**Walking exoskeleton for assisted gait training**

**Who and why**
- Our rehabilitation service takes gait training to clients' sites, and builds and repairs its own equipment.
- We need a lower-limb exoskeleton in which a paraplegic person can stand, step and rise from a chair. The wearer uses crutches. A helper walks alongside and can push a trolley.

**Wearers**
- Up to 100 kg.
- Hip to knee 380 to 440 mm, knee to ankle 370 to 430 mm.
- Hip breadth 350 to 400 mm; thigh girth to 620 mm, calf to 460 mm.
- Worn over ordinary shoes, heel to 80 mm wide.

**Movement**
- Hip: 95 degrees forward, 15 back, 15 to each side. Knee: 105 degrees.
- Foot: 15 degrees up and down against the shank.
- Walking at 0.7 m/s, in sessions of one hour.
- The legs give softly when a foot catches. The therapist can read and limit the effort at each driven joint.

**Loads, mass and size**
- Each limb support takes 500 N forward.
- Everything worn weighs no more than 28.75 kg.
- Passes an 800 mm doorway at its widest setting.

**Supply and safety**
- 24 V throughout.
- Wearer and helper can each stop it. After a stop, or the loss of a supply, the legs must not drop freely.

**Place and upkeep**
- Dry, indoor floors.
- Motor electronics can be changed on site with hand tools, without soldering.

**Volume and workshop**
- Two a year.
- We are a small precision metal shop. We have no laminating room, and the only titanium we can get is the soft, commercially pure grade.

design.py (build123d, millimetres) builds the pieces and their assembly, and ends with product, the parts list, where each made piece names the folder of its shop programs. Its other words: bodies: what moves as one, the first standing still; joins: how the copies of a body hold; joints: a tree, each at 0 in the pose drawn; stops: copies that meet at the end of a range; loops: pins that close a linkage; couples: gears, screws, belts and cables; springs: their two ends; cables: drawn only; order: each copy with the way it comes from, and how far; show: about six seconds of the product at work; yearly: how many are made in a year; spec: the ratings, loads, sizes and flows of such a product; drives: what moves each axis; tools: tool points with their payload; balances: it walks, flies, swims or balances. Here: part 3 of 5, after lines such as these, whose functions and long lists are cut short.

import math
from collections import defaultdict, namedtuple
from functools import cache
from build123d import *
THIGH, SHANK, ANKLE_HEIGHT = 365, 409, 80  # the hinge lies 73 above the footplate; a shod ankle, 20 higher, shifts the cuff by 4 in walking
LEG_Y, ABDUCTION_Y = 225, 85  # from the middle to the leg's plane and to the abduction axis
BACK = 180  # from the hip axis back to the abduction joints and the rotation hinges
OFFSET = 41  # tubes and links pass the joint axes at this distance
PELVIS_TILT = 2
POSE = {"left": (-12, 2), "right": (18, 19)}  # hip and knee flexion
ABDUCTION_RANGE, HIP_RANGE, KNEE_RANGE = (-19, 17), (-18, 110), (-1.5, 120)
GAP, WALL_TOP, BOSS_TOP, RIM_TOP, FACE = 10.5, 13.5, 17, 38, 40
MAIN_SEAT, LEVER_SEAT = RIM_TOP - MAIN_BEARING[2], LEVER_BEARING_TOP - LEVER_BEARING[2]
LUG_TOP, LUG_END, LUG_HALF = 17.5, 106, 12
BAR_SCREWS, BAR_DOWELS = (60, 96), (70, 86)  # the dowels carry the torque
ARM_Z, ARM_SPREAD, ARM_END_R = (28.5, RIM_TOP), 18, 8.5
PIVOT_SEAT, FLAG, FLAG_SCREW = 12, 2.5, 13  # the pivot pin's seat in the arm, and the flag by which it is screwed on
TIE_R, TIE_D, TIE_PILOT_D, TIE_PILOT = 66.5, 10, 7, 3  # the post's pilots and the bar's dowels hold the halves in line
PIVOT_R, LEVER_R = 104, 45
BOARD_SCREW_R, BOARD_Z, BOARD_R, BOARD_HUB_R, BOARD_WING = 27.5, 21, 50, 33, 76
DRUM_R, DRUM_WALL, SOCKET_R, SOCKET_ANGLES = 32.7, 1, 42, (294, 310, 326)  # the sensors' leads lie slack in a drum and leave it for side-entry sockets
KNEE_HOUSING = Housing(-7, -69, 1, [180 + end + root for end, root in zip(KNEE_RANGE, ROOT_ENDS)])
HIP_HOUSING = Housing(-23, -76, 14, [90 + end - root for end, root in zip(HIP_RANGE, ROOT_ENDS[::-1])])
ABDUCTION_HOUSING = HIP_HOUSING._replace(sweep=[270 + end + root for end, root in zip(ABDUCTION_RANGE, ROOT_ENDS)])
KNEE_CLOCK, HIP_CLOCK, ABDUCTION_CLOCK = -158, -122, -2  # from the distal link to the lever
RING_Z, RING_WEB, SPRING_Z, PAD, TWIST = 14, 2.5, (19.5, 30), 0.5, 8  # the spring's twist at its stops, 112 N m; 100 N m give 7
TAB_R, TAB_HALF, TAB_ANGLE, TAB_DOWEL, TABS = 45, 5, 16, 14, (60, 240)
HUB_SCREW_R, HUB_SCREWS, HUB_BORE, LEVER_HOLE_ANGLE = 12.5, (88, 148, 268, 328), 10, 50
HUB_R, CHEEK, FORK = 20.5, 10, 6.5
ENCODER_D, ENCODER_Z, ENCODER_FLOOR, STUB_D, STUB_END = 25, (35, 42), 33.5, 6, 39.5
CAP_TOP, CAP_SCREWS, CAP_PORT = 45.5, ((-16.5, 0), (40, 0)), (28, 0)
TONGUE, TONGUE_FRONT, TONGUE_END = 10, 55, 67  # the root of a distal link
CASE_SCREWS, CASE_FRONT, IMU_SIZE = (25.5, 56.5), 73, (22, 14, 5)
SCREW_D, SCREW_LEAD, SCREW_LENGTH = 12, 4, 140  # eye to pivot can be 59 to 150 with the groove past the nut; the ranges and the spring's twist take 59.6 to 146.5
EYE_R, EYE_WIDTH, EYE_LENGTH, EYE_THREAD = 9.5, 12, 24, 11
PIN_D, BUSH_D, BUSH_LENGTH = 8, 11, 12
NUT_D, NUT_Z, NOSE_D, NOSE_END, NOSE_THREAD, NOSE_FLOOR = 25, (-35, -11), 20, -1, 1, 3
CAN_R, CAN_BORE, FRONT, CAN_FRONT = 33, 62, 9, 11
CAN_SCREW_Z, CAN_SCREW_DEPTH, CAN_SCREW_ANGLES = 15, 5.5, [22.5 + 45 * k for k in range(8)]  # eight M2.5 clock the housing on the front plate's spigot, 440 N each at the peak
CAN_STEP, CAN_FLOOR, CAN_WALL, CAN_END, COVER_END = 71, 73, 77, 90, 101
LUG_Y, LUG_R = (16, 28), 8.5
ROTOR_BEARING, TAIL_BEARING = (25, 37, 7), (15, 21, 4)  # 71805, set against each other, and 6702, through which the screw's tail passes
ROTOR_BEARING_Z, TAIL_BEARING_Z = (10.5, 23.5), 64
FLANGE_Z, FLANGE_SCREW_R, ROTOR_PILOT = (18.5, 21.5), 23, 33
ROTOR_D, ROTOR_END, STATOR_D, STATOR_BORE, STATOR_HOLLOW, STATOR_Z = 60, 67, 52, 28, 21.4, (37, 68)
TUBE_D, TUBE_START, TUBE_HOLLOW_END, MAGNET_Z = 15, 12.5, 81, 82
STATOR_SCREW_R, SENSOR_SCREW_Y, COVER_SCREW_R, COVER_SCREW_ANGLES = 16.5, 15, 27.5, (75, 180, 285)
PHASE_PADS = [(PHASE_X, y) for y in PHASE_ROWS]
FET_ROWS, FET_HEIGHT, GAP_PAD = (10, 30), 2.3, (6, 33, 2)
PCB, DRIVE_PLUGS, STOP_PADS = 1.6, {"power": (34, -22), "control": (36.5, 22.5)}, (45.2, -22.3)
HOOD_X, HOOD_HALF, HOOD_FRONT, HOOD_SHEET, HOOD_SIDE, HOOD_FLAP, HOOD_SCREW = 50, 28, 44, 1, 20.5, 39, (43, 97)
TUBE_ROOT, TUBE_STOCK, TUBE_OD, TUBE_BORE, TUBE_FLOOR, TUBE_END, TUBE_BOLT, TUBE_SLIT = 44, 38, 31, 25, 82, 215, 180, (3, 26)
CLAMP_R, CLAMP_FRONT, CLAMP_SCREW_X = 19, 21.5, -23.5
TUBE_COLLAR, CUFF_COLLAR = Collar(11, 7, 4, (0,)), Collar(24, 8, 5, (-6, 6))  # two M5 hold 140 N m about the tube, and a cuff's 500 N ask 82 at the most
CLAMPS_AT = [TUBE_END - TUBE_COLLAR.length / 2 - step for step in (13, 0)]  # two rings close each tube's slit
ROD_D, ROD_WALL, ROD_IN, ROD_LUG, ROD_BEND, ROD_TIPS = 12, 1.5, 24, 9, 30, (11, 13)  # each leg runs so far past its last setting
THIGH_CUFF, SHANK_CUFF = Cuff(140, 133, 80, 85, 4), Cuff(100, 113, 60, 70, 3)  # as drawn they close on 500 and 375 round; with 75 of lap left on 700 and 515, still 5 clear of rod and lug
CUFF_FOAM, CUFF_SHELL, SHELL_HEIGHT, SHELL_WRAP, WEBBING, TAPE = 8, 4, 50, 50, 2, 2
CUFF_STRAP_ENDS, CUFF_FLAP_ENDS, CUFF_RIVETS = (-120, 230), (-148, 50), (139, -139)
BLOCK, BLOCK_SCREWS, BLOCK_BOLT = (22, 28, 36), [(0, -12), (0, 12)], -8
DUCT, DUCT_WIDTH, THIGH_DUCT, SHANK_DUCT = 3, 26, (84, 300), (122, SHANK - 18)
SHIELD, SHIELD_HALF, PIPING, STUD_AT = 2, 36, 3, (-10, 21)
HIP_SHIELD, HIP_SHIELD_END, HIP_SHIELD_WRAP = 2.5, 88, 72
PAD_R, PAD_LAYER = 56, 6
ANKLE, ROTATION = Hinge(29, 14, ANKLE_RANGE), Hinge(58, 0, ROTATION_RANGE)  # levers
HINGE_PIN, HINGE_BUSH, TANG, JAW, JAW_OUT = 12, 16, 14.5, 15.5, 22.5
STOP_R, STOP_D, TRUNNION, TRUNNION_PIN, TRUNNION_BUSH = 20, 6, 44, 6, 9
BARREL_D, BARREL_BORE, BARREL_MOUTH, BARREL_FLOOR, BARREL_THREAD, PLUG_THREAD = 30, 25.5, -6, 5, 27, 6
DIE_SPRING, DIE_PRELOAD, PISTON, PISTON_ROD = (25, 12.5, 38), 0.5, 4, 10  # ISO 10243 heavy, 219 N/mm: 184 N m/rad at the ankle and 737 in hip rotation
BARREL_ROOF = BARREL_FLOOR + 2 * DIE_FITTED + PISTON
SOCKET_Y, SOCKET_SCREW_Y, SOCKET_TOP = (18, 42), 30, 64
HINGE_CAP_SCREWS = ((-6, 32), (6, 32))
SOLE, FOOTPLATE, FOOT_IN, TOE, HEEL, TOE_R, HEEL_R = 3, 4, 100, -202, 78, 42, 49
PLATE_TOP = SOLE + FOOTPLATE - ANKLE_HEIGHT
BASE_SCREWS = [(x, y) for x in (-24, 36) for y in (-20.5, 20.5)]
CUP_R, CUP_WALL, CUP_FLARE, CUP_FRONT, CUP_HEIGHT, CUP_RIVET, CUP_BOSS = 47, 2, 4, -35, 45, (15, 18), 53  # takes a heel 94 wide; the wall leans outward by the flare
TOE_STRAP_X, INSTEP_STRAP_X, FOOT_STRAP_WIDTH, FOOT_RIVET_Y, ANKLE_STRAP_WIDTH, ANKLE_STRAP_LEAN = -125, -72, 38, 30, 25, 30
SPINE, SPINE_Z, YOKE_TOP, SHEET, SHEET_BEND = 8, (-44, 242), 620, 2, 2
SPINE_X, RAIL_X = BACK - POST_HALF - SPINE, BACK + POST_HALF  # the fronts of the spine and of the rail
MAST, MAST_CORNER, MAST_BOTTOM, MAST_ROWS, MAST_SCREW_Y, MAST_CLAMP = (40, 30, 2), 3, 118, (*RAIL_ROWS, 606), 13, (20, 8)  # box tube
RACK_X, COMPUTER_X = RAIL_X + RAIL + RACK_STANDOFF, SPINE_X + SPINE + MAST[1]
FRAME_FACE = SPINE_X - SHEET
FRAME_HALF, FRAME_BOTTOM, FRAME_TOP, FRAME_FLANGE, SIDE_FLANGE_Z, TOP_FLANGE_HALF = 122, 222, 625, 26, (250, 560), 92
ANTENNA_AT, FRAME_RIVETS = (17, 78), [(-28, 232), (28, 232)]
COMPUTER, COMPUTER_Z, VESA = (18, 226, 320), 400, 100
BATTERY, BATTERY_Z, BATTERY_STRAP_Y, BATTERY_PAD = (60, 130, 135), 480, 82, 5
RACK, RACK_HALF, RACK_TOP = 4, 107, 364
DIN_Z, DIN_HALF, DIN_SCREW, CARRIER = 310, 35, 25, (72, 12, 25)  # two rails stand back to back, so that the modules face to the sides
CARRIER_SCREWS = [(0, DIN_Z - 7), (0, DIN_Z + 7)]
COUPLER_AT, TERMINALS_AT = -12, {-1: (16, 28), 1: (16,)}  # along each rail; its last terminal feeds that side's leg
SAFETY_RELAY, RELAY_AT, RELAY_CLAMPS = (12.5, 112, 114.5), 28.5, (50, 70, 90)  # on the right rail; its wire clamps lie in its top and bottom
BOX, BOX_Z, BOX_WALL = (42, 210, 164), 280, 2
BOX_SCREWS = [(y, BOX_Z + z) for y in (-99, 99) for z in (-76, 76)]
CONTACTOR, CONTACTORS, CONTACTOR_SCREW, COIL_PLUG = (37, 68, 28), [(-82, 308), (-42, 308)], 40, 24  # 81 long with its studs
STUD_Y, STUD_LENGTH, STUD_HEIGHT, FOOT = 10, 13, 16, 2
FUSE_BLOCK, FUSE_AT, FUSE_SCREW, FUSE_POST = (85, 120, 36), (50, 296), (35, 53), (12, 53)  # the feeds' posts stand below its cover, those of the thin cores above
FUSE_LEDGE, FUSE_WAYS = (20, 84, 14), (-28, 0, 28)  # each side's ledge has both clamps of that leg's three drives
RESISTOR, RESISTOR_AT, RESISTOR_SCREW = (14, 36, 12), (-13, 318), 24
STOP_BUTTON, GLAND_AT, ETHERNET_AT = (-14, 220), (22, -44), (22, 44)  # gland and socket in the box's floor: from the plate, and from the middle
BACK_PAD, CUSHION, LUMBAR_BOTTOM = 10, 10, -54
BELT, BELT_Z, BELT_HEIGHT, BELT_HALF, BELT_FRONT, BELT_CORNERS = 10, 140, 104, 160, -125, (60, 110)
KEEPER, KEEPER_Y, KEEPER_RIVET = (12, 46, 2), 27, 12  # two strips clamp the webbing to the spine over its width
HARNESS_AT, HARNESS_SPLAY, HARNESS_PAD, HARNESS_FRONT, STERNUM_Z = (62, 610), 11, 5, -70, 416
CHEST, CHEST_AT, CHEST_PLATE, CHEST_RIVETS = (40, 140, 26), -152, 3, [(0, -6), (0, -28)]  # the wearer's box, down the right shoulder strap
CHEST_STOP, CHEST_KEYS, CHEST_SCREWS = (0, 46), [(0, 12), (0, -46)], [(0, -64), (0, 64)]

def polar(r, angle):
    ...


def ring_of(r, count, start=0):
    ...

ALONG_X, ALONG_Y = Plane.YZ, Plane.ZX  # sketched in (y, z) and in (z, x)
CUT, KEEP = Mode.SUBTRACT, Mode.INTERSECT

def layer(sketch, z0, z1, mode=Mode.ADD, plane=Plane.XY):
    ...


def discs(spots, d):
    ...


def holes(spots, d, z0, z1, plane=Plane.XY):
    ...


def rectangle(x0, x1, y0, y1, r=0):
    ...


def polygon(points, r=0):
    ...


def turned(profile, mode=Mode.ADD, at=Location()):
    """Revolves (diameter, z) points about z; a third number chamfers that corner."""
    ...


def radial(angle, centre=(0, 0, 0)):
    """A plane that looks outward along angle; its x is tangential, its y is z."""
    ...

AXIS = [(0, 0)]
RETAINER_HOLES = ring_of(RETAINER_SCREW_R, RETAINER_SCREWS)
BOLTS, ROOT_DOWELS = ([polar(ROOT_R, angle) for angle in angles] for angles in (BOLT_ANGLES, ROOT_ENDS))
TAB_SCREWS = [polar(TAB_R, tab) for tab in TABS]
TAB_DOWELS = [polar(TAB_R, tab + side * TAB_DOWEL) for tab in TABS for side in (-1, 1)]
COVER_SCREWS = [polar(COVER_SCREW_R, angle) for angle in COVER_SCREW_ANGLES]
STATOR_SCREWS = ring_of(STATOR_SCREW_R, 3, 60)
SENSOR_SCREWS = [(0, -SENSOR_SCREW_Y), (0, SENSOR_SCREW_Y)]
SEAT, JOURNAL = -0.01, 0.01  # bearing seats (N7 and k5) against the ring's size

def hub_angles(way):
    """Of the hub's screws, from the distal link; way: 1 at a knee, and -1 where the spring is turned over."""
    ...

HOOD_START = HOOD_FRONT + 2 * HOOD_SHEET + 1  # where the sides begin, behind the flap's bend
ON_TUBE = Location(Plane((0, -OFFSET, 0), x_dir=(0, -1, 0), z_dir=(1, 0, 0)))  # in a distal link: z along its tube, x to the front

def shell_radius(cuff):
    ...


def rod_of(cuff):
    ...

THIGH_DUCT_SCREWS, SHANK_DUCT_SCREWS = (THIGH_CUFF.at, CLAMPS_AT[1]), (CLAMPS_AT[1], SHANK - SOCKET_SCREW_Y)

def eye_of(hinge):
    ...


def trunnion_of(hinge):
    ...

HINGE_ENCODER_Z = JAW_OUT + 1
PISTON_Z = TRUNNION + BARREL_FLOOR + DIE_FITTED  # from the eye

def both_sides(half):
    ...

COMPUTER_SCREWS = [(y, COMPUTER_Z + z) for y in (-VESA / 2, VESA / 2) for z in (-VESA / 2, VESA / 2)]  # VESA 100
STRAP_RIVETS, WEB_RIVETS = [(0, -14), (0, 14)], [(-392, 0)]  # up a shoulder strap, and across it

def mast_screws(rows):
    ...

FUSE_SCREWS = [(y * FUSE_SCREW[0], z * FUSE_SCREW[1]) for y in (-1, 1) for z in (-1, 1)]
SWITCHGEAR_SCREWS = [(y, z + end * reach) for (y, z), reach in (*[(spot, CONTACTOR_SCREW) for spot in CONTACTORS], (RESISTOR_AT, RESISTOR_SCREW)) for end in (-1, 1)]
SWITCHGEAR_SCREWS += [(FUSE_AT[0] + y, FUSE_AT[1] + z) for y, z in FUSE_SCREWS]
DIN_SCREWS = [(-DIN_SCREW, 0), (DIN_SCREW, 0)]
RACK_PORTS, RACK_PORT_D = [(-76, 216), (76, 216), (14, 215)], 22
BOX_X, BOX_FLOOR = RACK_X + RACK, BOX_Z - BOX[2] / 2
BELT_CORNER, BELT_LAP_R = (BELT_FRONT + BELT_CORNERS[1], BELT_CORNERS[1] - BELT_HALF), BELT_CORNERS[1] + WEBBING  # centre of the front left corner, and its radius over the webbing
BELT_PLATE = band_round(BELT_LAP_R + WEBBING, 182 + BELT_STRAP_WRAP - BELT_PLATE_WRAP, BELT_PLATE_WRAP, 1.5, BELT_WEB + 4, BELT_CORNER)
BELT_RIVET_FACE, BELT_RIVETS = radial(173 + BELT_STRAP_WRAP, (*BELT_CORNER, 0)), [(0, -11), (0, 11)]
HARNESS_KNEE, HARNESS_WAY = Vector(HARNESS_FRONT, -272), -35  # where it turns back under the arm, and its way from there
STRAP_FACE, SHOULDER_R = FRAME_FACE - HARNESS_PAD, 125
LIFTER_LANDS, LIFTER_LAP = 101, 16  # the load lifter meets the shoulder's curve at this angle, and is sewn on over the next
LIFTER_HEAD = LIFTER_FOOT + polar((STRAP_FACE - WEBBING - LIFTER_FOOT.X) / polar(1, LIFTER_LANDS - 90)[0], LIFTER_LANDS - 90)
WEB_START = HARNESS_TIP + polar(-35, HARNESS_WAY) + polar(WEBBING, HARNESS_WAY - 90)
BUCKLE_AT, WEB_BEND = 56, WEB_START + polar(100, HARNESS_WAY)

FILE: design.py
def make_motor_rotor():
    seat = ROTOR_BEARING_Z[1]
    with BuildPart() as rotor:
        turned([(ROTOR_PILOT, FLANGE_Z[1]), (ROTOR_D, FLANGE_Z[1], 0.5), (ROTOR_D, ROTOR_END), (STATOR_D + 1, ROTOR_END), (STATOR_D + 1, seat + 7), (ROTOR_BEARING[1] + SEAT, seat + 7, 0.4),
                (ROTOR_BEARING[1] + SEAT, seat), (ROTOR_PILOT, seat)])
        holes(ring_of(FLANGE_SCREW_R, 4, 45), 3, FLANGE_Z[1], seat + 7)
    return rotor.part


def make_motor_stator():
    with BuildPart() as stator:
        turned([(STATOR_BORE + 0.04, STATOR_Z[0]), (48, STATOR_Z[0], 1.5), (48, STATOR_Z[0] + 4), (STATOR_D, STATOR_Z[0] + 4), (STATOR_D, STATOR_Z[1] - 4), (48, STATOR_Z[1] - 4),
                (48, STATOR_Z[1], 1.5), (STATOR_BORE + 0.04, STATOR_Z[1])])
    return stator.part


def make_ball_screw():
    """z runs from the eye's centre; the groove runs from the shoulder to the tail, and is drawn as rings."""
    tip = EYE_LENGTH - EYE_THREAD
    grooves = [point for z in range(EYE_LENGTH + 2, SCREW_LENGTH, SCREW_LEAD) for point in ((SCREW_D, z - 1.2), (SCREW_D - 2, z), (SCREW_D, z + 1.2))]
    with BuildPart() as screw:
        turned([(0, tip), (8, tip, 0.6), (8, EYE_LENGTH), (SCREW_D, EYE_LENGTH, 0.4), *grooves, (SCREW_D, SCREW_LENGTH, 0.6), (0, SCREW_LENGTH)])
    return screw.part


def make_ball_nut():
    with BuildPart() as nut:
        turned([(SCREW_D + 0.1, NUT_Z[0]), (NUT_D, NUT_Z[0], 0.6), (NUT_D, NUT_Z[1]), (NOSE_D, NUT_Z[1]), (NOSE_D, NOSE_END, 0.6), (SCREW_D + 0.1, NOSE_END)])
        for angle, z in ((0, 7), (120, 12), (240, 17)):
            holes([(0, NUT_Z[0] + z)], 7, NUT_D / 2 - 1.2, NUT_D, radial(angle))  # ball returns
    return nut.part


def make_magnet():
    with BuildPart() as magnet:
        turned([(0, 0), (6, 0, 0.15), (6, 2.5, 0.15), (0, 2.5)])
    return magnet.part


def make_motor_encoder():
    with BuildPart() as sensor:
        layer(rectangle(-5, 5, -SENSOR_SCREW_Y - 4, SENSOR_SCREW_Y + 4, 3), CAN_WALL, CAN_WALL + 2.5)
        layer(discs(AXIS, 23), CAN_WALL, CAN_END - 3)
        holes(AXIS, 20.4, CAN_WALL, MAGNET_Z + 3.5)
        holes(SENSOR_SCREWS, 2.9, CAN_WALL, CAN_END)
    return sensor.part


MODULE_X, MODULE_HALF = 41, 17


def make_processor_module():
    with BuildPart() as module:
        layer(rectangle(MODULE_X - 2, MODULE_X + 2, -13, 13), 0, 2.5)
        layer(rectangle(MODULE_X - 7.5, MODULE_X + 7.5, -MODULE_HALF, MODULE_HALF, 4), 2.5, 3.5)
        layer(rectangle(MODULE_X - 5, MODULE_X + 5, -5, 5), 3.5, 4.8)
    return module.part


def make_block(x, y, z, r=1):
    with BuildPart() as block:
        layer(rectangle(-x / 2, x / 2, -y / 2, y / 2, r), 0, z)
    return block.part


COMPUTER_STRAP_SCREWS = [(side * BATTERY_STRAP_Y, BATTERY_Z) for side in (-1, 1)]


def make_computer():
    with BuildPart() as computer:
        layer(rectangle(-COMPUTER[1] / 2, COMPUTER[1] / 2, COMPUTER_Z - COMPUTER[2] / 2, COMPUTER_Z + COMPUTER[2] / 2, 12), 0, COMPUTER[0])
        fillet(computer.edges().group_by(Axis.Z)[-1], 4)
        holes(COMPUTER_SCREWS, 4, 0, 9)
        holes(COMPUTER_STRAP_SCREWS, 4, COMPUTER[0] - 9, COMPUTER[0])
    return computer.part


def make_battery():
    with BuildPart() as battery:
        layer(rectangle(-BATTERY[1] / 2, BATTERY[1] / 2, -BATTERY[2] / 2, BATTERY[2] / 2), 0, BATTERY[0])
        fillet(battery.edges(), 6)
        turned([(0, 0), (16, 0), (16, 7), (30, 7, 2), (30, 20, 3), (0, 20)], at=Pos(-40, BATTERY[2] / 2, 42) * Rot(-90, 0, 0))  # its main switch
    return battery.part


def make_standoff(d, flats, length, stud):
    """Its stud points down from z = 0."""
    with BuildPart() as standoff:
        with BuildSketch():
            RegularPolygon(flats / 2, 6, major_radius=False)
        extrude(amount=length)
        turned([(0, 0), (d, 0), (d, -stud, 0.4), (0, -stud)])
        holes(AXIS, d, length - 10, length)
    return standoff.part


def make_din_rail():
    """TS 35 x 7.5; it stands on z = 0."""
    with BuildPart() as rail:
        layer(polygon(both_sides([(13.5, 0), (13.5, 6.5), (17.5, 6.5), (17.5, 7.5), (12.5, 7.5), (12.5, 1)])), -DIN_HALF, DIN_HALF, plane=ALONG_X)
        holes(DIN_SCREWS, 4.5, 0, 1)
    return rail.part


MODULE_FRONT, JACKS = 66, [(-9, 30), (-9, 12)]


def din_clip(width):
    layer(polygon(both_sides([(16.9, 4), (16.9, 6.5), (17.6, 6.5), (17.6, 7.5)])), -width / 2, width / 2, CUT, ALONG_X)


def make_bus_module(width, jacks):
    """Clips on TS 35; its jacks and wire clamps are in its front."""
    with BuildPart() as module:
        layer(polygon(both_sides([(50, 4), (50, 54), (44, MODULE_FRONT)])), -width / 2, width / 2, plane=ALONG_X)
        din_clip(width)
        for x, y in jacks:
            layer(rectangle(x - 6, x + 6, y - 6, y + 6), MODULE_FRONT - 14, MODULE_FRONT, CUT)
        for y in range(-36, 37, 12):
            layer(rectangle(width / 2 - 10, width / 2 - 2, y - 2, y + 2), MODULE_FRONT - 4, MODULE_FRONT, CUT)
    return module.part


def make_safety_relay():
    """Clips on TS 35."""
    width, height, depth = SAFETY_RELAY
    with BuildPart() as relay:
        layer(polygon(both_sides([(height / 2, 4), (height / 2, depth - 14), (32, depth - 14), (32, depth + 4)])), -width / 2, width / 2, plane=ALONG_X)
        din_clip(width)
        for y in (-height / 2, height / 2):
            for z in RELAY_CLAMPS:
                layer(rectangle(-4.5, 4.5, y - 4, y + 4), z - 4, z + 4, CUT)
    return relay.part


def footed(size, screw):
    """A body on a strip with a screw hole at each end."""
    with BuildPart(mode=Mode.PRIVATE) as unit:
        add(make_block(*size, 3))
        layer(rectangle(-6, 6, -screw - 5, screw + 5, 3), 0, FOOT)
        holes([(0, -screw), (0, screw)], 4.5, 0, FOOT)
    return unit.part


def make_contactor():
    end, top = -CONTACTOR[1] / 2, CONTACTOR[2]
    studs = [(STUD_HEIGHT, -STUD_Y), (STUD_HEIGHT, STUD_Y)]
    with BuildPart() as contactor:
        add(footed(CONTACTOR, CONTACTOR_SCREW))
        layer(discs(studs, 6), end - STUD_LENGTH, end, plane=ALONG_Y)
        layer(discs(studs, 10), end - 5, end, plane=ALONG_Y)
        layer(rectangle(-6, 6, COIL_PLUG - 4, COIL_PLUG + 4, 1), top, top + 6)
    return contactor.part


def make_precharge_resistor():
    with BuildPart() as resistor:
        add(footed(RESISTOR, RESISTOR_SCREW))
        layer(discs([(0, -RESISTOR_SCREW / 2), (0, RESISTOR_SCREW / 2)], 3), RESISTOR[2], STUD_HEIGHT)
    return resistor.part


def make_fuse_block():
    (width, length, height), (ledge, rows, low) = FUSE_BLOCK, FUSE_LEDGE
    with BuildPart() as block:
        add(make_block(width, length, FOOT, 6))
        add(make_block(width, rows, low, 3))
        add(make_block(width - 2 * ledge, rows, height, 4))  # the cover over the fuses
        layer(discs([(side * (width - ledge) / 2, way + pole) for side in (-1, 1) for way in FUSE_WAYS for pole in (-5, 5)], 7), low, low + 2)
        layer(discs([(x * FUSE_POST[0], y * FUSE_POST[1]) for x in (-1, 1) for y in (-1, 1)], 6), FOOT, STUD_HEIGHT + 3)
        holes(FUSE_SCREWS, 4.5, 0, FOOT)
    return block.part


def make_stop_button(d, depth, head):
    with BuildPart() as button:
        turned([(0, -depth), (d, -depth), (d, 0), (d + 6, 0), (d + 6, 3), (d - 4, 3), (d - 4, 9), (head, 9), (head, 14), (head - 10, 17), (0, 17)])
    return button.part


def make_mast_plug():
    width, depth, wall = MAST

    def section(inset):
        return rectangle(inset, depth - inset, inset - width / 2, width / 2 - inset, max(MAST_CORNER - inset, 0.5))

    with BuildPart() as plug:
        layer(section(0), YOKE_TOP, YOKE_TOP + 2, plane=ALONG_Y)
        layer(section(wall + 0.5), YOKE_TOP - 8, YOKE_TOP, plane=ALONG_Y)
        for down in (2, 4, 6):  # its ribs, as they lie in the tube
            layer(section(wall - 0.02), YOKE_TOP - down, YOKE_TOP - down + 0.6, plane=ALONG_Y)
        layer(section(wall + 2), YOKE_TOP - 8, YOKE_TOP, CUT, ALONG_Y)
    return plug.part


def make_push_button():
    with BuildPart() as button:
        turned([(0, -16), (12, -16), (12, 0), (17, 0), (17, 3, 1), (11, 3), (11, 6, 1), (0, 6)])
    return button.part


def make_gland():
    with BuildPart() as gland:
        turned([(12, -8), (20, -8), (20, 0), (26, 0), (26, 4), (24, 4), (24, 22), (18, 28), (12, 28)])
    return gland.part


def make_ethernet_socket():
    with BuildPart() as socket:
        turned([(0, -22), (20, -22), (20, 0), (26, 0), (26, 4), (22, 4), (22, 14, 1), (0, 14)])
        layer(rectangle(-6, 6, -5, 5), 0, 14, CUT)
    return socket.part


def make_grommet():
    bore, lip, flange = RACK_PORT_D - 4, RACK_PORT_D + 1.6, RACK_PORT_D + 4
    with BuildPart() as grommet:
        turned([(bore, -1.5), (lip, -1.5, 0.8), (lip, 0), (RACK_PORT_D, 0), (RACK_PORT_D, RACK), (flange, RACK), (flange, RACK + 1.5, 0.8), (bore, RACK + 1.5)])
    return grommet.part


def make_tube_plug():
    bore = ROD_D - 2 * ROD_WALL
    ribs = [corner for z in (-2, -4, -6) for corner in ((bore - 1, z + 0.8), (bore + 0.3, z + 0.8), (bore + 0.3, z + 0.4), (bore - 1, z - 0.4))]
    with BuildPart() as plug:
        turned([(0, 2), (ROD_D, 2, 1), (ROD_D, 0), (bore - 1, 0), *ribs, (bore - 1, -8), (0, -8)])
    return plug.part


def make_nut(bore, flats, height):
    with BuildPart() as nut:
        with BuildSketch():
            RegularPolygon(flats / 2, 6, major_radius=False)
        extrude(amount=height)
        holes(AXIS, bore, 0, height)
    return nut.part


def make_antenna():
    with BuildPart() as antenna:
        turned([(0, -8), (5, -8), (5, 0), (11, 0), (11, 8), (8, 10), (7, 44, 1), (0, 44)])
    return antenna.part


def make_buckle(length, width):
    """Webbing passes along x, under z = 0."""
    with BuildPart() as buckle:
        layer(rectangle(-length / 2, length / 2, -width / 2 - 4, width / 2 + 4, 4), -WEBBING - 3, 2)
        layer(rectangle(-length, length, -width / 2 - 0.2, width / 2 + 0.2), -WEBBING, 0, CUT)
        for x in (-length / 4, length / 4):
            layer(rectangle(x - 3, x + 3, -width / 2, width / 2, 1), -WEBBING - 3, 2, CUT)
    return buckle.part


def make_buckle_half(tongue):
    """Of a side-release buckle: the socket lies at +x, and the plug's tongue reaches into it."""
    with BuildPart() as half:
        add(make_buckle(48, 20))
        layer(rectangle(-8, 8, -11, 11), -WEBBING, 0)
        layer(rectangle(*((0, 30) if tongue else (-30, 0)), -20, 20), -10, 10, CUT)
        if tongue:
            layer(rectangle(0, 6, -8, 8), -WEBBING - 1, 0)
        else:
            layer(rectangle(0, 6.2, -8.2, 8.2), -WEBBING - 1.2, 0.2, CUT)
    return half.part


# ================================================================ where everything goes, and in which order
places, bodies = defaultdict(list), defaultdict(list, pelvis=[])
joins, joints, stops, loops, couples, drives, tools, springs, cables = ([] for _ in range(9))
UP, DOWN = (0, 0, 1), (0, 0, -1)
FLIP = Rot(180, 0, 0)
LINE_UP = Location(Plane((0, 0, 0), x_dir=(0, 1, 0), z_dir=(1, 0, 0)))  # turns z along x, and y along z
SIDES = {"left": -1, "right": 1}


def point(frame, *spot):
    return [round(v, 4) for v in (frame * Pos(*spot)).position]


def heading(frame, way=UP):
    return [round(v, 6) for v in ((frame * Pos(*way)).position - frame.position).normalized()]


def on(frame, spots, z):
    return [frame * Pos(*spot, z) for spot in spots]


class Group:
    """Pieces that are put together, step by step."""

    def __init__(self, name, body):
        self.name, self.body, self.steps = name, body, []

    def step(self, copies, frame, way, travel):
        self.steps.append({"put": copies, "from": heading(frame, way), "travel": travel} if self.steps else {"put": copies})

    def copy(self, piece, at, body=None):
        places[piece].append(at)
        bodies[body or self.body].append(name := f"{piece}-{len(places[piece])}")
        return name

    def put(self, piece, at, way=UP, travel=60, body=None, **joined):
        """One copy, or a list of them side by side; way is in the copy's own frame."""
        spots = at if isinstance(at, list) else [at]
        copies = [self.copy(piece, spot, body) for spot in spots]
        self.step(copies, spots[0], way, travel)
        joins.extend([copy, other, how] for copy in copies for how, others in joined.items() for other in (others if isinstance(others, list) else [others]))
        return copies if isinstance(at, list) else copies[0]

    def put_pair(self, parts, way=UP, travel=60):
        """The two parts (piece, place, body) of a bought unit."""
        copies = [self.copy(*part) for part in parts]
        self.step(copies, parts[0][1], way, travel)
        return copies

    def bearing(self, kind, at, inner, outer, way=UP, travel=60):
        return self.put_pair([(f"{kind} inner ring", at, inner), (f"{kind} outer ring", at, outer)], way, travel)

    def encoder(self, at, stator, rotor):
        copies = self.put_pair([("Encoder stator", at, stator), ("Encoder rotor", at, rotor)], travel=30)
        self.put("Button screw M3x6", at * Pos(0, 0, STUB_END - ENCODER_Z[0] + 1), body=rotor, travel=20)
        return copies[0]

    def add(self, group, frame, way=UP, travel=100):
        self.steps.append({"group": group.name, "steps": group.steps})
        self.steps.append({"put": [f"@{group.name}"], "from": heading(frame, way), "travel": travel} if len(self.steps) > 1 else {"put": [f"@{group.name}"]})


def pressed(*pairs):
    joins.extend([*pair, "press"] for pair in pairs)


def glued(*pairs):
    joins.extend([*pair, "glue"] for pair in pairs)


def taped(name, piece, tape, at, body):
    """A strap with one half of its hook-and-loop tape sewn on. The closure itself is no join: it opens by hand."""
    group = Group(f"{name} {piece.lower()}", body)
    strap = group.put(piece, at)
    group.put(*tape, sew=strap)
    return group, strap


def hinge_joint(name, on_body, moves, frame, way=UP, **more):
    joints.append({"name": name, "type": "hinge", "on": on_body, "moves": moves, "at": point(frame), "axis": heading(frame, way), **more})


def strut(name, frame, fixed, moving, pivot, eyes, case, rod):
    """A strut that rocks on pivot and reaches a moving eye; eyes: as drawn, then through the whole range. Gives its frame and its eye's frame."""
    slopes = [math.degrees(math.atan2(pivot[1] - y, pivot[0] - x)) for x, y in eyes]
    lengths = [math.dist(pivot, eye) for eye in eyes]
    at = frame * Pos(*pivot) * Rot(0, 0, slopes[0]) * LINE_UP
    hinge_joint(f"{name} rocking", fixed, case, at, (0, 1, 0), range=[min(slopes) - slopes[0], max(slopes) - slopes[0]])
    joints.append({"name": f"{name} stroke", "type": "slide", "on": case, "moves": rod, "at": point(at), "axis": heading(at, DOWN), "range": [min(lengths) - lengths[0], max(lengths) - lengths[0]]})
    loops.append({"between": [rod, moving], "at": point(frame, *eyes[0]), "axis": heading(frame)})
    return at, at * Pos(0, 0, -lengths[0])


def sweep_of(start, end):
    return [start + (end - start) * k / 60 for k in range(61)]


def eye_with_bush(name, body, at):
    eye = Group(f"{name} eye", body)
    eye.put("Pivot bush", at * Rot(90, 0, 0), press=eye.put("Screw eye", at), travel=20)
    return eye


def linear_actuator(name, at, eye_at, can, rated):
    """can: the frame of the motor's housing, whose +x is the side of the capacitors."""
    case, rod, spin = f"{name} actuator", f"{name} screw", f"{name} rotor"
    actuator = Group(case, case)
    front = actuator.put("Front plate", at)
    for turn in (90, -90):
        actuator.put("Pivot bush", at * Rot(turn, 0, 0) * Pos(0, 0, LUG_Y[1] - BUSH_LENGTH / 2), press=front, travel=20)
    first = actuator.bearing("Rotor bearing", at * Pos(0, 0, ROTOR_BEARING_Z[0]), spin, case, travel=20)

    rotor = Group(spin, spin)
    carrier = rotor.put("Nut carrier", at)
    tube = rotor.put("Rotor tube", at, press=carrier, travel=20)
    tail = rotor.bearing("Tail bearing", at * Pos(0, 0, TAIL_BEARING_Z), spin, case, travel=30)
    rotor.put("Encoder magnet", at * Pos(0, 0, MAGNET_Z), glue=tube, travel=10)

    stator = Group(f"{name} stator", case)
    core = stator.put("Stator tube", can)
    winding = stator.put("Motor stator", can, DOWN, glue=core)

    motor = Group(f"{name} motor", spin)
    bell = motor.put("Motor rotor", at)
    second = motor.bearing("Rotor bearing", at * Pos(0, 0, ROTOR_BEARING_Z[1]), case, spin, travel=70)
    motor.add(stator, at, travel=60)  # an anvil backs the inner ring through the bell's open bore
    motor.add(rotor, at, DOWN, 80)
    motor.put("Countersunk screw M3x10", on(at * FLIP, ring_of(FLANGE_SCREW_R, 4, 45), -FLANGE_Z[0]), travel=40)
    actuator.add(motor, at, travel=40)  # pressed by the bell's rim, against an anvil in the front plate's bore

    housing = actuator.put("Motor housing", can, travel=80)
    for angle in CAN_SCREW_ANGLES:
        actuator.put("Countersunk screw M2.5x6", can * Location(radial(angle)) * Pos(0, CAN_SCREW_Z, CAN_R), travel=10)
    actuator.put("Preload ring", can, travel=20)
    actuator.put("Button screw M3x8", on(can, STATOR_SCREWS, CAN_WALL), travel=30)
    pressed((first[0], carrier), (first[1], front), (second[0], core), (second[1], bell), (tail[0], tube))
    glued((tail[1], core))  # slow-curing retaining compound of medium strength, put into the seat before the rotor tube goes in

    nut, screw = actuator.put_pair([("Ball nut", at, spin), ("Ball screw", eye_at, rod)], DOWN, 130)
    actuator.add(eye_with_bush(name, rod, eye_at), at, DOWN, 20)
    actuator.put("Motor encoder", can, travel=20)
    actuator.put("Button screw M2.5x6", on(can, SENSOR_SCREWS, CAN_WALL + 2.5), travel=20)
    terminals = Group(f"{name} terminals", case)
    comb = terminals.put("Terminal comb", can)
    terminals.put("Phase terminal", on(can, PHASE_PADS, 0), (-1, 0, 0), 10)
    actuator.add(terminals, can, travel=20)
    glued((comb, housing))
    actuator.put("Drive board", can * Pos(0, 0, CAN_END), travel=50)
    actuator.put("Terminal screw", on(can, PHASE_PADS, CAN_END + PCB), travel=15)
    lid = Group(f"{name} cover", case)
    cover = lid.put("Rear cover", can)
    lid.put("Gap pad", on(can, [(x, 0) for x in FET_ROWS], CAN_END + PCB + FET_HEIGHT), DOWN, 15, glue=cover)
    actuator.add(lid, can, travel=20)
    actuator.put("Countersunk screw M3x16", on(can, COVER_SCREWS, COVER_END), travel=25)
    actuator.put("Lead grommet", can * Pos(0, 0, HOOD_START), (1, 0, 0), 20, glue=housing)
    actuator.put("Capacitor hood", can, (1, 0, 0), 40)
    for side in (-1, 1):
        actuator.put("Button screw M2.5x6", can * Pos(HOOD_SCREW[0], side * (HOOD_HALF + HOOD_SHEET), HOOD_SCREW[1]) * Rot(-90 * side, 0, 0), travel=15)

    hinge_joint(spin, case, spin, at)
    couples.append({"follows": spin, "drive": f"{name} stroke", "ratio": 360 / SCREW_LEAD, "between": [nut, screw], "unit": True})
    drives.append({"joint": name, "by": [winding, bell], "rated": rated, "peak": 100, "speed": 400, "brake": False})
    return actuator


# The screw pushes 2490 N at the rated 40 A (1.76 N m, lead 4, 90 %), for up to a minute, and 3530 N at the motor's peak of 57 A, for 5 s. The controller stops at the spring's 100 N m,
# and from 112 the stops of the spring's twist carry what is more.
# The lever's arm changes with the joint's angle:
#   hip flexion   -18    0   20   60   90  110     knee flexion    0   30   60   90  120     abduction  -19    0   17
#   N m, 40 A      50   70   91  100   92   49                    83  100  100   77   41                100  100  100
#   N m, 57 A      71  100  100  100  100   69                   100  100  100  100   59                100  100  100
RATED = {"Hip": 70, "Knee": 77, "Abduction": 100}  # standing upright, rising from a chair, on one leg
Joint = namedtuple("Joint", "name bodies group frame link board can bar tube plates entry")


def powered_joint(name, frame, bodies_of, housing, bar, link, angle, span, sense, clock, hood):
    """frame: x along the proximal bar. The distal link points along angle, and turns by span, in the given sense. bar: (piece, place); link: its piece."""
    fixed, moving = bodies_of
    kind_name, kind, hand = housing
    shell = frame if hand > 0 else frame * FLIP
    distal = frame * Rot(0, 0, angle)
    board = frame * Rot(0, 0, hand * kind.board) * FLIP
    tie, pivot = (polar(r, hand * a) for r, a in ((TIE_R, kind.tie), (PIVOT_R, kind.pivot)))
    driven = f"{name} lever"
    hinge_joint(name, fixed, driven, frame, (0, 0, sense), range=list(span))
    eyes = [polar(LEVER_R, angle + clock + sense * turn) for turn in (0, *sweep_of(span[0] - TWIST, span[1] + TWIST))]
    at, eye_at = strut(name, frame, fixed, driven, pivot, eyes, f"{name} actuator", f"{name} screw")
    can = at * Rot(0, 0, hood)

    crank = Group(f"{name} crank", driven)
    lever = crank.put("Lever", distal * Rot(0, 0, clock))
    crank.add(linear_actuator(name, at, eye_at, can, RATED[kind_name]), at, travel=80)
    crank.put("Dowel 8x20", frame * Pos(*eyes[0], -CHEEK), press=lever, travel=30)

    def fasten(face, mirror_y):
        flipped = lambda spots: [(x, mirror_y * y) for x, y in spots]
        joint.put("Button screw M6x16", on(face, flipped([(x, hand * OFFSET) for x in BAR_SCREWS]), LUG_TOP), travel=45)
        joint.put("Cap screw M4x14", on(face, flipped([tie]), LUG_TOP), travel=45)

    def close_side(piece, place, face):
        """The main bearing is pressed onto the loose side plate by its inner ring. Its outer ring slides into the housing, and the retainer holds it there."""
        side = Group(f"{name} {piece.lower()}", moving)
        plate = side.put(piece, place)
        inner, _ = side.bearing("Main bearing", face * Pos(0, 0, MAIN_SEAT), moving, fixed, DOWN, 20)
        joint.add(side, face, travel=20)
        pressed((plate, inner))
        joint.put("Retainer", face * Pos(0, 0, RIM_TOP), body=fixed, travel=20)
        joint.put("Countersunk screw M2x6", on(face, RETAINER_HOLES, FACE), body=fixed, travel=15)
        return plate

    joint = Group(f"{name} joint", fixed)
    lower = joint.put(f"{kind_name} housing {'b' if hand > 0 else 'a'}", shell)
    joint.put("Tie post", frame * Pos(*tie))
    bar_copy = joint.put(*bar, way=tuple(heading(bar[1].inverse() * frame)), travel=90)
    joint.put("Dowel 6x35", on(frame, [(x, hand * OFFSET) for x in BAR_DOWELS], -LUG_TOP), DOWN, press=bar_copy)
    fasten(frame * FLIP, -1)
    joint.add(crank, frame, travel=90)
    upper = joint.put(f"{kind_name} housing {'a' if hand > 0 else 'b'}", shell, (0, 0, hand))
    fasten(frame, 1)
    for face, half, mirror_y in ((frame, upper, 1), (frame * FLIP, lower, -1)):
        flag = face * Rot(0, 0, mirror_y * hand * kind.pivot) * Pos(PIVOT_R, 0)
        joint.put("Pivot pin", flag, press=half, travel=30)
        joint.put("Button screw M4x10", flag * Pos(-FLAG_SCREW, 0, ARM_Z[1] + FLAG), travel=20)
        inner, outer = joint.bearing("Lever bearing", face * Pos(0, 0, LEVER_SEAT), driven, fixed, travel=40)
        pressed((inner, lever), (outer, half))

    joint.body = moving
    tube = joint.put(link, distal, (1, 0, 0), 90)
    ring = Group(f"{name} tab ring", moving)
    boss = ring.put("Tab ring", distal)
    ring.put("Dowel 6x20", on(distal, TAB_DOWELS, RING_Z), press=boss, travel=20)
    ring.put("Dowel 8x40", on(distal, ROOT_DOWELS, SPRING_Z[0] - PAD - 40), DOWN, 20, press=boss)
    stops.extend({"joint": name, "at": end, "between": [boss, upper]} for end in span)
    joint.add(ring, frame, travel=70)
    way = 1 if clock == KNEE_CLOCK else -1  # turned over, the same spring clocks the lever for a hip
    spiral = distal * Rot(0, 0, TABS[0]) * (Location() if way > 0 else Pos(0, 0, sum(SPRING_Z)) * FLIP) * Rot(0, 0, -TAB_ANGLE)
    spring = joint.put("Spiral spring", spiral, (0, 0, way), 40)
    hinge_joint(f"{name} spring", driven, moving, frame, (0, 0, sense), range=[-TWIST, TWIST], flexes=spring, after={name: min(max(0, span[0] + TWIST), span[1] - TWIST)})
    heads = joint.put("Hub screw", on(distal, [polar(HUB_SCREW_R, a) for a in hub_angles(way)], SPRING_Z[1]), body=driven, travel=40)
    side_plates = [close_side("Knee spring plate" if way > 0 else "Spring plate", distal, frame)]
    stops.extend({"joint": f"{name} spring", "at": end * TWIST, "between": [side_plates[0], heads[end * sense < 0]]} for end in (-1, 1))
    joint.put("Cap screw M4x20", on(distal, TAB_SCREWS, FACE - 6), travel=35)

    joint.put("Encoder post", board, body=fixed, travel=40)
    pcb = joint.put("Joint board", board * Pos(0, 0, BOARD_Z), body=fixed, travel=40)
    joint.put("Lead drum", board * Pos(0, 0, BOARD_Z + PCB), body=fixed, travel=40)
    joint.put("Button screw M3x12", on(board, ring_of(BOARD_SCREW_R, 3), BOARD_Z + PCB + DRUM_WALL), body=fixed, travel=35)
    joint.put("Processor module", board * Pos(0, 0, BOARD_Z + PCB), body=fixed, solder=pcb, travel=30)
    joint.put("Root spacer", distal, DOWN, 40)
    side_plates.append(close_side("Board plate", distal * FLIP, frame * FLIP))
    joint.put("Cap screw M6x50", on(distal * FLIP, [(x, -y) for x, y in BOLTS], FACE - 6), travel=65)
    for face, plate, shaft in zip((distal, distal * FLIP), side_plates, (driven, fixed)):
        glued((joint.encoder(face * Pos(0, 0, ENCODER_Z[0]), moving, shaft), plate))
        joint.put("Encoder cap", face, travel=20)
        joint.put("Button screw M2.5x6", on(face, CAP_SCREWS, FACE + 1.6), travel=15)

    front = distal * Rot(90, 0, 0)  # z to the front of the distal link
    joint.put("Inertial unit", front * Pos(sum(CASE_SCREWS) / 2, 0, TONGUE_FRONT), glue=tube, travel=20)
    joint.put("Sensor case", distal, (0, -1, 0), 20)
    return Joint(name, bodies_of, joint, frame, distal, board, can, bar_copy, tube, side_plates, (hand * kind.board - angle) % 360)


def close_sensor_case(group, link, cover=0):
    group.put("Button screw M4x25", on(link * Rot(90, 0, 0), [(x, 0) for x in CASE_SCREWS], CASE_FRONT + cover), travel=35)


spring_lengths = {}

def sprung_hinge(group, name, frame, bodies_of, hinge, angle, jaws, tang, spring_names, pin_at=None, outward=UP, **more):
    """Pins the tang, which stands at angle, between the jaws, and adds the spring cartridge."""
    fixed, moving = bodies_of
    case, rod = f"{name} barrel", f"{name} piston"
    span = [-hinge.swing - angle, hinge.swing - angle]
    hinge_joint(name, fixed, moving, frame, range=span, holds_by="load", **more)  # the wearer moves it, and the springs bring it back
    eyes = [tuple(Vector(eye_of(hinge)).rotate(Axis.Z, angle + turn))[:2] for turn in (0, *sweep_of(*span))]
    at, eye_at = strut(name, frame, fixed, moving, trunnion_of(hinge), eyes, case, rod)
    for face in (frame, frame * FLIP):
        group.put("Hinge bush", face, body=fixed, press=jaws, travel=20)
    for face in (Location(), FLIP):
        group.put("Trunnion bush", frame * Pos(*trunnion_of(hinge)) * face, body=fixed, press=jaws, travel=20)
    group.put(*(("Rotation pin", pin_at) if pin_at else ("Dowel 12x45", frame * Pos(0, 0, -JAW_OUT))), body=moving, press=tang)
    stop = group.put("Dowel 6x45", (pin_at or frame) * Pos(0, STOP_R, -JAW_OUT), body=fixed, press=jaws)
    stops.extend({"joint": name, "at": end, "between": [tang, stop]} for end in span)

    under = PISTON_Z - math.dist(eyes[0], trunnion_of(hinge))  # the piston's underside, in the barrel
    cartridge = Group(f"{name} cartridge", case)

    def die_spring(piece, seat, face):
        """Both are preloaded in the middle; beyond that one carries, and the other lies idle on its seat."""
        spring_lengths[piece] = length = min(abs(face - seat), DIE_SPRING[2])
        copy = cartridge.put(piece, at * Pos(0, 0, seat if face > seat else seat - length), travel=100)
        springs.append({"copy": copy, "from": [case, point(at, 0, 0, seat)], "to": [rod, point(at, 0, 0, face)]})

    barrel = cartridge.put("Spring barrel", at)
    die_spring(spring_names[0], BARREL_FLOOR, under)
    cartridge.put("Piston rod", eye_at, body=rod, travel=140)
    die_spring(spring_names[1], BARREL_ROOF, under + PISTON)
    cartridge.put("Barrel plug", at, travel=15)
    cartridge.add(eye_with_bush(name, rod, eye_at), at, DOWN, 20)
    group.add(cartridge, frame, (1, 0, 0), 60)
    group.put("Dowel 8x28", frame * Pos(*eyes[0], -14), outward, 38, body=moving, press=tang)
    for turn in (90, -90):
        group.put("Pull dowel 6x16", at * Rot(turn, 0, 0) * Pos(0, 0, JAW_OUT - 16), body=case, press=barrel, travel=25)


def limb_fittings(group, limb, link, tube, cuff, side, payload):
    """The collars of one leg tube, and the cuff that hangs on one of them."""
    collars = []
    for piece, along, size, screw in (("Cuff clamp", cuff.at, CUFF_COLLAR, "Cap screw M5x16"), *[("Tube clamp", along, TUBE_COLLAR, "Cap screw M4x14") for along in CLAMPS_AT]):
        at = link * ON_TUBE * Pos(0, 0, along) * (FLIP if side > 0 else Location())
        group.put(piece, at, (0, 0, -side), TUBE_END - along + 25, clamp=tube)
        group.put(screw, [at * Pos(CLAMP_SCREW_X, -size.ear, z) * Rot(90, 0, 0) for z in size.rows], travel=30)
        collars.append(at)
    at, shell_r, size = collars[0], shell_radius(cuff), rod_of(cuff)
    centre, block, bend = at * Pos(-OFFSET, cuff.inward), at * Pos(-size.reach, cuff.inward), at * Pos(-size.reach, ROD_IN)
    rod = group.put("Thigh rod" if cuff is THIGH_CUFF else "Cuff rod", bend, (-1, 0, 0), 60)
    group.put("Button screw M4x25", at * Pos(0, ROD_IN, CUFF_COLLAR.length / 2), travel=30)
    brace = Group(f"{group.name} cuff", group.body)
    shell = brace.put(f"{limb} shell", centre)
    straps = []
    for half, tape in (("strap", "loop"), ("flap", "hook")):
        sewn, strap = taped(group.name, f"{limb} {half}", (f"{limb} {tape} tape", centre), centre, group.body)
        brace.add(sewn, centre, travel=60)
        straps.append(strap)
    for angle, piece, r, layers in zip(CUFF_RIVETS, ("Rivet 4x6", "Rivet 4x8"), (shell_r, shell_r + WEBBING), (straps[:1], straps)):
        brace.put(piece, on(centre * Location(radial(angle)), BLOCK_SCREWS, r), stake=[shell, *layers], travel=15)
    brace.put(f"{limb} block", block, (-1, 0, 0), 20)
    brace.put("Button screw M4x10", [block * Pos(BLOCK[0] / 2 + CUFF_SHELL + 0.08, *spot) * Rot(0, 90, 0) for spot in BLOCK_SCREWS], travel=30)
    brace.put(f"{limb} cuff", centre, glue=straps[0], travel=90)
    group.add(brace, at, (0, 1, 0), 70)
    group.put("Button screw M4x35", block * Pos(0, BLOCK_BOLT, BLOCK[2] / 2), travel=40)
    group.put("Set screw M5x5", block * Pos(-ROD_D / 2 - 5) * Rot(0, -90, 0), travel=15)
    for end in (Pos(size.back, 0) * Rot(0, 90, 0), Pos(0, size.across) * Rot(-90, 0, 0)):
        group.put("Tube plug", bend * end, press=rod, travel=12)
    tools.append({"on": shell, "at": point(centre), "payload_kg": payload})


def setting_bolt(group, link, body):
    at = link * Pos(TUBE_BOLT, -OFFSET)
    group.put("Button screw M6x40", at * Pos(0, 0, TUBE_OD / 2), body=body)
    group.put("Lock nut", at * FLIP * Pos(0, 0, TUBE_OD / 2), body=body, travel=20)


def cable_duct(group, piece, link, screws, body):
    face = link * Rot(90, 0, 0) * Pos(0, 0, OFFSET + CLAMP_FRONT)
    group.put(piece, face, body=body, travel=20)
    group.put("Button screw M4x8", on(face, [(x, 0) for x in screws], DUCT), body=body, travel=20)


def foot_of(name, frame, side):
    foot = Group(name, name)
    top = frame * Pos(0, PLATE_TOP) * Rot(-90, 0, 0)  # z up, y to the right
    hand = FLIP if side > 0 else Location()
    middle = top * Pos(0, -side * FOOT_IN)
    plate = foot.put("Footplate", top * Pos(0, 0, -FOOTPLATE / 2) * hand)
    turns = {"strap": Rot(0, 0, 90 + 90 * side), "flap": Rot(0, 0, 90 - 90 * side)}  # each flap opens outward

    def closure(loop, at, rivet, rivet_at, base, way):
        for (half, turn), tape in zip(turns.items(), ("loop", "hook")):
            sewn, strap = taped(name, f"{loop} {half}", (f"{loop} {tape} tape", at * turns["flap"] * LINE_UP), at * turn * LINE_UP, name)
            foot.add(sewn, at, travel=150)
            foot.put(rivet, at * turn * rivet_at, way, 20, stake=[base, strap])

    for loop, x in (("Toe", TOE_STRAP_X), ("Instep", INSTEP_STRAP_X)):
        closure(loop, middle * Pos(x, 0), "Rivet 4x6", Pos(0, FOOT_RIVET_Y, WEBBING), plate, DOWN)
    foot.put("Sole", top * Pos(0, 0, -FOOTPLATE - SOLE / 2) * hand, (0, 0, side), 20, glue=plate)
    cup = foot.put("Heel cup", middle, glue=plate)
    closure("Ankle", middle * Pos(CUP_RIVET[0], 0, CUP_RIVET[1]) * Rot(0, -ANKLE_STRAP_LEAN, 0), "Rivet 4x4", Rot(-90, 0, 0) * Pos(0, 0, CUP_BOSS + WEBBING), cup, UP)
    bracket = foot.put("Foot bracket", frame, (0, 1, 0), 20)
    foot.put("Button screw M5x10", on(top * FLIP, BASE_SCREWS, FOOTPLATE), travel=25)
    return foot, bracket


def ankle_drop(hip, knee):
    return polar(THIGH, hip - PELVIS_TILT)[0] + polar(SHANK, hip - knee - PELVIS_TILT)[0]


HIP_HEIGHT = ANKLE_HEIGHT + ankle_drop(*POSE["right"])
PELVIS = Pos(0, 0, HIP_HEIGHT) * Rot(0, -PELVIS_TILT, 0)


def heel_lift(hip, knee):
    """The angle at which a foot touches the floor with its toe."""
    return math.degrees(math.asin((HIP_HEIGHT - ankle_drop(hip, knee)) / math.hypot(TOE, ANKLE_HEIGHT)) - math.atan2(ANKLE_HEIGHT, -TOE))


def from_pose(span, angle):
    return [end - angle for end in span]


Leg = namedtuple("Leg", "group abduction rotation hip knee ankle")


def leg_of(name, side):
    hip_angle, knee_angle = POSE[name]
    sideways, forward, thigh, shank, foot = (f"{name} {link}" for link in ("side link", "forward link", "thigh", "shank", "foot"))
    at = PELVIS * Location(Plane((BACK, side * ABDUCTION_Y, 0), x_dir=UP, z_dir=(side, 0, 0)))
    abduction = powered_joint(f"{name} abduction", at, ("pelvis", sideways), ("Abduction", ABDUCTION_HOUSING, 1), ("Pelvis post", at), f"{name.title()} side link",
                              270, ABDUCTION_RANGE, 1, ABDUCTION_CLOCK, 180)
    close_sensor_case(abduction.group, abduction.link)

    rotation = PELVIS * Location(Plane((BACK, side * LEG_Y, -OFFSET), x_dir=(1, 0, 0), z_dir=(0, 0, -side)))
    at = PELVIS * Pos(0, side * LEG_Y) * Rot(90, 0, 0)
    hip = powered_joint(f"{name} hip", at, (forward, thigh), ("Hip", HIP_HOUSING, -1), ("Forward link", rotation), "Leg tube",
                        270 - hip_angle, from_pose(HIP_RANGE, hip_angle), -1, HIP_CLOCK, -90 * side)
    inner = hip.link * (FLIP if side < 0 else Location())
    ring = hip.group.put("Hip pad ring", inner * Pos(0, 0, FACE), glue=hip.plates[side < 0], travel=20)
    tape = hip.group.put("Hip pad tape", inner * Pos(0, 0, FACE + PAD_LAYER - 2 * TAPE), glue=ring, travel=20)
    hip.group.put("Hip pad", inner * Pos(0, 0, FACE + PAD_LAYER), glue=tape, travel=20)
    limb_fittings(hip.group, "Thigh", hip.link, hip.tube, THIGH_CUFF, side, 10)  # kg: the thigh of a wearer of 100 kg

    at = hip.link * Pos(THIGH, 0) * Rot(0, 0, 180)
    knee = powered_joint(f"{name} knee", at, (thigh, shank), ("Knee", KNEE_HOUSING, 1), ("Thigh bar", at), "Leg tube",
                         180 + knee_angle, from_pose(KNEE_RANGE, knee_angle), 1, KNEE_CLOCK, 180)
    limb_fittings(knee.group, "Shank", knee.link, knee.tube, SHANK_CUFF, side, 6)  # the shank and foot

    ankle = knee.link * Pos(SHANK, 0) * Rot(0, 0, 90)
    dorsiflexion = knee_angle + PELVIS_TILT - hip_angle - heel_lift(hip_angle, knee_angle)
    lower = Group(f"{name} lower leg", shank)
    jaws = lower.put("Ankle bracket", ankle)
    lower.put("Shank bar", ankle * Pos(-OFFSET, 0) * Rot(-90, 0, 0), travel=60)
    lower.put("Button screw M6x35", ankle * Pos(-OFFSET, SOCKET_SCREW_Y, 16), travel=50)
    plate, tang = foot_of(foot, ankle * Rot(0, 0, -dorsiflexion), side)
    lower.add(plate, ankle, (0, -1, 0), 60)
    sprung_hinge(lower, f"{name} ankle", ankle, (shank, foot), ANKLE, -dorsiflexion, jaws, tang, (f"{name.title()} ankle spring", "Idle ankle spring"), outward=(0, 0, -side))
    knee.group.add(lower, knee.link, (1, 0, 0), 110)
    setting_bolt(knee.group, knee.link, shank)
    cable_duct(knee.group, "Shank duct", knee.link, SHANK_DUCT_SCREWS, shank)

    hip.group.add(knee.group, hip.link, (1, 0, 0), 130)
    setting_bolt(hip.group, hip.link, thigh)
    cable_duct(hip.group, "Thigh duct", hip.link, THIGH_DUCT_SCREWS, thigh)
    hip.group.put("Hip shield", hip.link, (0, -1, 0), 60)
    close_sensor_case(hip.group, hip.link, HIP_SHIELD)
    hip.group.body = shank
    shield = hip.group.put("Knee shield", knee.link, (0, -1, 0), 30)
    close_sensor_case(hip.group, knee.link, SHIELD)
    hip.group.put("Shield stud", on(knee.link * Rot(90, 0, 0), [(STUD_AT[0], -STUD_AT[1]), (STUD_AT[0], STUD_AT[1])], CASE_FRONT + SHIELD), glue=shield, travel=15)

    leg = abduction.group
    leg.add(hip.group, rotation, (0, -1, 0), 60)
    under = rotation * (Rot(0, 180, 0) if side < 0 else Location())
    sprung_hinge(leg, f"{name} rotation", rotation, (sideways, forward), ROTATION, 0, abduction.tube, hip.bar, ("Rotation spring",) * 2, under,
                 after={f"{name} abduction": 12})
    sensor = leg.encoder(under * Pos(0, 0, HINGE_ENCODER_Z), sideways, forward)
    leg.put("Hinge cap", under, travel=15, glue=sensor)
    leg.put("Button screw M2.5x6", on(under, HINGE_CAP_SCREWS, JAW_OUT + 1.6), travel=15)
    return Leg(leg, abduction, under, hip, knee, ankle)


def plates(x):
    return PELVIS * Pos(x, 0, 0) * LINE_UP


def facing_front(frame, spots, z=0):
    return [spot * Rot(0, 180, 0) for spot in on(frame, spots, z)]


def pelvis_belt():
    waist = PELVIS * Pos(0, 0, BELT_Z)
    belt, web = taped("pelvis", "Belt webbing", ("Belt hook tape", waist), waist, "pelvis")
    sewn, strap = taped("pelvis", "Belt strap", ("Belt loop tape", waist), waist, "pelvis")
    belt.add(sewn, waist, (-1, 0, 0), 60)
    plate = belt.put("Belt plate", waist, (-1, -1, 0), 20)
    belt.put("Rivet 4x5.5", on(waist * Location(BELT_RIVET_FACE), BELT_RIVETS, BELT_LAP_R + WEBBING + BELT_PLATE.thick), stake=[plate, strap, web], travel=25)
    for name, side in SIDES.items():
        at = waist * Location(Plane((BELT_CORNER[0], side * (BELT_HALF + WEBBING), 0), x_dir=(1, 0, 0), z_dir=(0, 0, side)))
        buckled, tab = with_buckle(f"{name} side strap", "Side strap", at, "Small buckle", Pos(42, 3.5 + WEBBING) * Rot(-90, 0, 0))
        belt.add(buckled, at, (0, 1, 0), 20)
        joins.append([tab, web, "sew"])
    belt.put("Pelvis belt", waist, travel=90, glue=web)
    return belt, web


def with_buckle(name, piece, at, buckle, where):
    group = Group(name, "pelvis")
    strap = group.put(piece, at)
    group.put(buckle, at * where, (-1, 0, 0), 90, clamp=strap)
    return group, strap


def harness_frame(side):
    return PELVIS * Pos(0, side * HARNESS_AT[0], HARNESS_AT[1]) * Rot(side * HARNESS_SPLAY + 90, 0, 0)


def panel_parts(group, face, *parts):
    """Each goes through the wall from outside, and takes its nut inside."""
    for piece, nut, at in parts:
        group.put(piece, face * at, travel=40)
        group.put(nut, face * at * Pos(0, 0, -BOX_WALL) * FLIP, travel=30)


ON_CHEST = harness_frame(1) * Pos(HARNESS_FRONT - CHEST_PLATE, CHEST_AT) * Rot(0, -90, 0)  # z to the front


def backpack():
    pack, face, rear = Group("backpack", "pelvis"), plates(FRAME_FACE), plates(COMPUTER_X)
    spine = pack.put("Back spine", plates(SPINE_X))
    frame = pack.put("Back frame", face, DOWN, 40)
    pack.put("Rivet 4x10", facing_front(face, FRAME_RIVETS), stake=[spine, frame], travel=20)
    belt, web = pelvis_belt()
    pack.add(belt, PELVIS, (-1, 0, 0), 30)
    for y in (-KEEPER_Y, KEEPER_Y):
        keeper = pack.put("Belt keeper", at := facing_front(face, [(y, BELT_Z)])[0], travel=20)
        pack.put("Rivet 4x12", on(at, [(0, -KEEPER_RIVET), (0, KEEPER_RIVET)], KEEPER[2]), stake=[spine, web, keeper], travel=20)
    yoke = pack.put("Shoulder yoke", plates(SPINE_X), travel=40)
    shoulders = []
    for name, side in SIDES.items():
        at = harness_frame(side)
        shoulders.append(strap := pack.put("Shoulder strap", at, (-1, 0, 0), 30))
        tail = Group(f"{name} webbing", "pelvis")
        buckle = tail.put("Strap buckle", at * Pos(WEB_START + polar(BUCKLE_AT, HARNESS_WAY)) * Rot(0, 0, HARNESS_WAY) * Rot(90, 0, 0))
        short, web = (tail.put(piece, at, (*polar(way, HARNESS_WAY), 0), 30, clamp=buckle) for piece, way in (("Buckle webbing", -1), ("Shoulder webbing", 1)))
        pack.add(tail, at, (0, 0, -side), 60)
        for piece, spots, x, held in (("Rivet 4x15", STRAP_RIVETS, STRAP_FACE, [yoke, frame, strap]), ("Rivet 4x10", WEB_RIVETS, FRAME_FACE, [spine, web])):
            pack.put(piece, [at * Pos(x, *spot) * Rot(0, -90, 0) for spot in spots], stake=held, travel=20)
        buckled, lifter = with_buckle(f"{name} lifter", "Load lifter", at, "Small buckle", Pos(LIFTER_HEAD) * Rot(0, 0, LIFTER_LANDS - 90) * Pos(-24, 0) * Rot(-90, 0, 0))
        pack.add(buckled, at, (0, 1, 0), 40)
        joins.extend([piece, strap, "sew"] for piece in (short, lifter))
    chest = Group("sternum", "pelvis")
    at = plates(HARNESS_FRONT + HARNESS_PAD) * Pos(0, STERNUM_Z)
    halves = chest.put_pair([(piece, at * Rot(180, 0, 0), "pelvis") for piece in ("Sternum buckle", "Sternum buckle plug")])
    for turn, half, strap in zip((180, 0), halves[::-1], shoulders):
        joins.append([chest.put("Sternum strap", at * Rot(0, 0, turn), (1, 0, 0), 30, clamp=half), strap, "sew"])
    pack.add(chest, at, UP, 20)
    plate = pack.put("Chest plate", ON_CHEST, travel=20)
    pack.put("Rivet 4x8", on(ON_CHEST, CHEST_RIVETS, 0), stake=[plate, shoulders[1]], travel=20)
    box = Group("chest box", "pelvis")
    box.put("Chest box", ON_CHEST)
    panel_parts(box, ON_CHEST * Pos(0, 0, CHEST[2]), ("Chest stop button", "Chest stop nut", Pos(*CHEST_STOP)), *[("Push button", "Push button nut", Pos(*spot)) for spot in CHEST_KEYS])
    pack.add(box, ON_CHEST, travel=30)
    pack.put("Button screw M3x8", on(ON_CHEST, CHEST_SCREWS, 5.5), travel=35)

    pack.put("Frame bar", on(plates(SPINE_X), [(0, COMPUTER_Z - VESA / 2), (0, COMPUTER_Z + VESA / 2)], 0), travel=20)
    mast, at = Group("mast", "pelvis"), plates(SPINE_X + SPINE)
    mast.put("Mast plug", at, (0, 1, 0), 12, press=mast.put("Back mast", at))
    pack.add(mast, at, travel=40)
    pack.put("Mast clamp", on(rear, [(0, z) for z in MAST_ROWS], 0), travel=20)
    pack.put("Cap screw M6x45", on(rear, mast_screws(MAST_ROWS), MAST_CLAMP[1]), travel=60)
    stood_off = Group("computer", "pelvis")
    computer = stood_off.put("Computer", rear)
    stood_off.put("Standoff M4x30", facing_front(rear, COMPUTER_SCREWS), travel=20)
    pack.add(stood_off, rear, travel=40)
    pack.put("Button screw M4x16", facing_front(face, COMPUTER_SCREWS), travel=20)
    lid = rear * Pos(0, BATTERY_Z, COMPUTER[0])
    pad = pack.put("Battery pad", lid, glue=computer, travel=20)
    pack.put("Logic battery", lid * Pos(0, 0, BATTERY_PAD), glue=pad, travel=20)
    pack.put("Battery strap", lid * Rot(90, 0, 0), (0, 1, 0), 70)
    pack.put("Button screw M4x8", on(rear, COMPUTER_STRAP_SCREWS, COMPUTER[0] + WEBBING), travel=20)
    feet = [face * Pos(side * ANTENNA_AT[1], FRAME_TOP, ANTENNA_AT[0]) * Rot(-90, 0, 0) for side in (-1, 1)]
    pack.put("Antenna", feet, travel=20)
    pack.put("Antenna nut", [foot * FLIP * Pos(0, 0, SHEET) for foot in feet], travel=15)
    pad = pack.put("Back pad", face, DOWN, 20, glue=frame)
    pack.put("Back cushion", on(face, [(-58, 0), (58, 0)], -BACK_PAD), DOWN, 20, glue=pad)
    pack.put("Lumbar pad", plates(SPINE_X), DOWN, 20, glue=spine)
    return pack


def din_frame(side):
    """x runs along that side's rail, y up and z outward."""
    return PELVIS * Location(Plane((RACK_X - CARRIER[0] / 2, side * CARRIER[1] / 2, DIN_Z), x_dir=(-side, 0, 0), z_dir=(0, side, 0)))


def electronics_rack():
    rack, rear = Group("rack", "pelvis"), plates(BOX_X)
    plate = rack.put("Rack plate", plates(RACK_X))
    rack.put("Grommet", on(plates(RACK_X), RACK_PORTS, 0), snap=plate, travel=10)
    rack.put("Rail carrier", din_frame(-1) * Pos(0, 0, -CARRIER[1] / 2), (-1, 0, 0), 20)
    rack.put("Button screw M4x12", on(rear, CARRIER_SCREWS, 0), travel=20)
    rails = {}
    for side in TERMINALS_AT:
        rails[side] = rack.put("DIN rail", din_frame(side), travel=20)
        rack.put("Button screw M4x6", on(din_frame(side), DIN_SCREWS, 1), travel=20)
    rack.put("Contactor", on(rear, CONTACTORS, 0), travel=20)
    for piece, spot in (("Fuse block", FUSE_AT), ("Precharge resistor", RESISTOR_AT)):
        rack.put(piece, rear * Pos(*spot), travel=20)
    rack.put("Button screw M4x6", on(rear, SWITCHGEAR_SCREWS, FOOT), travel=45)
    box = Group("power box", "pelvis")
    box.put("Power box", rear)
    panel_parts(box, rear, ("Stop button", "Button nut", Pos(*STOP_BUTTON, BOX[0])),
                *[(piece, "Gland nut", Pos(y, BOX_FLOOR, height) * Rot(90, 0, 0)) for piece, (height, y) in (("Cable gland", GLAND_AT), ("Ethernet socket", ETHERNET_AT))])
    rack.add(box, rear, travel=45)
    rack.put("Button screw M4x10", on(rear, BOX_SCREWS, 5.5), travel=50)
    return rack, rails
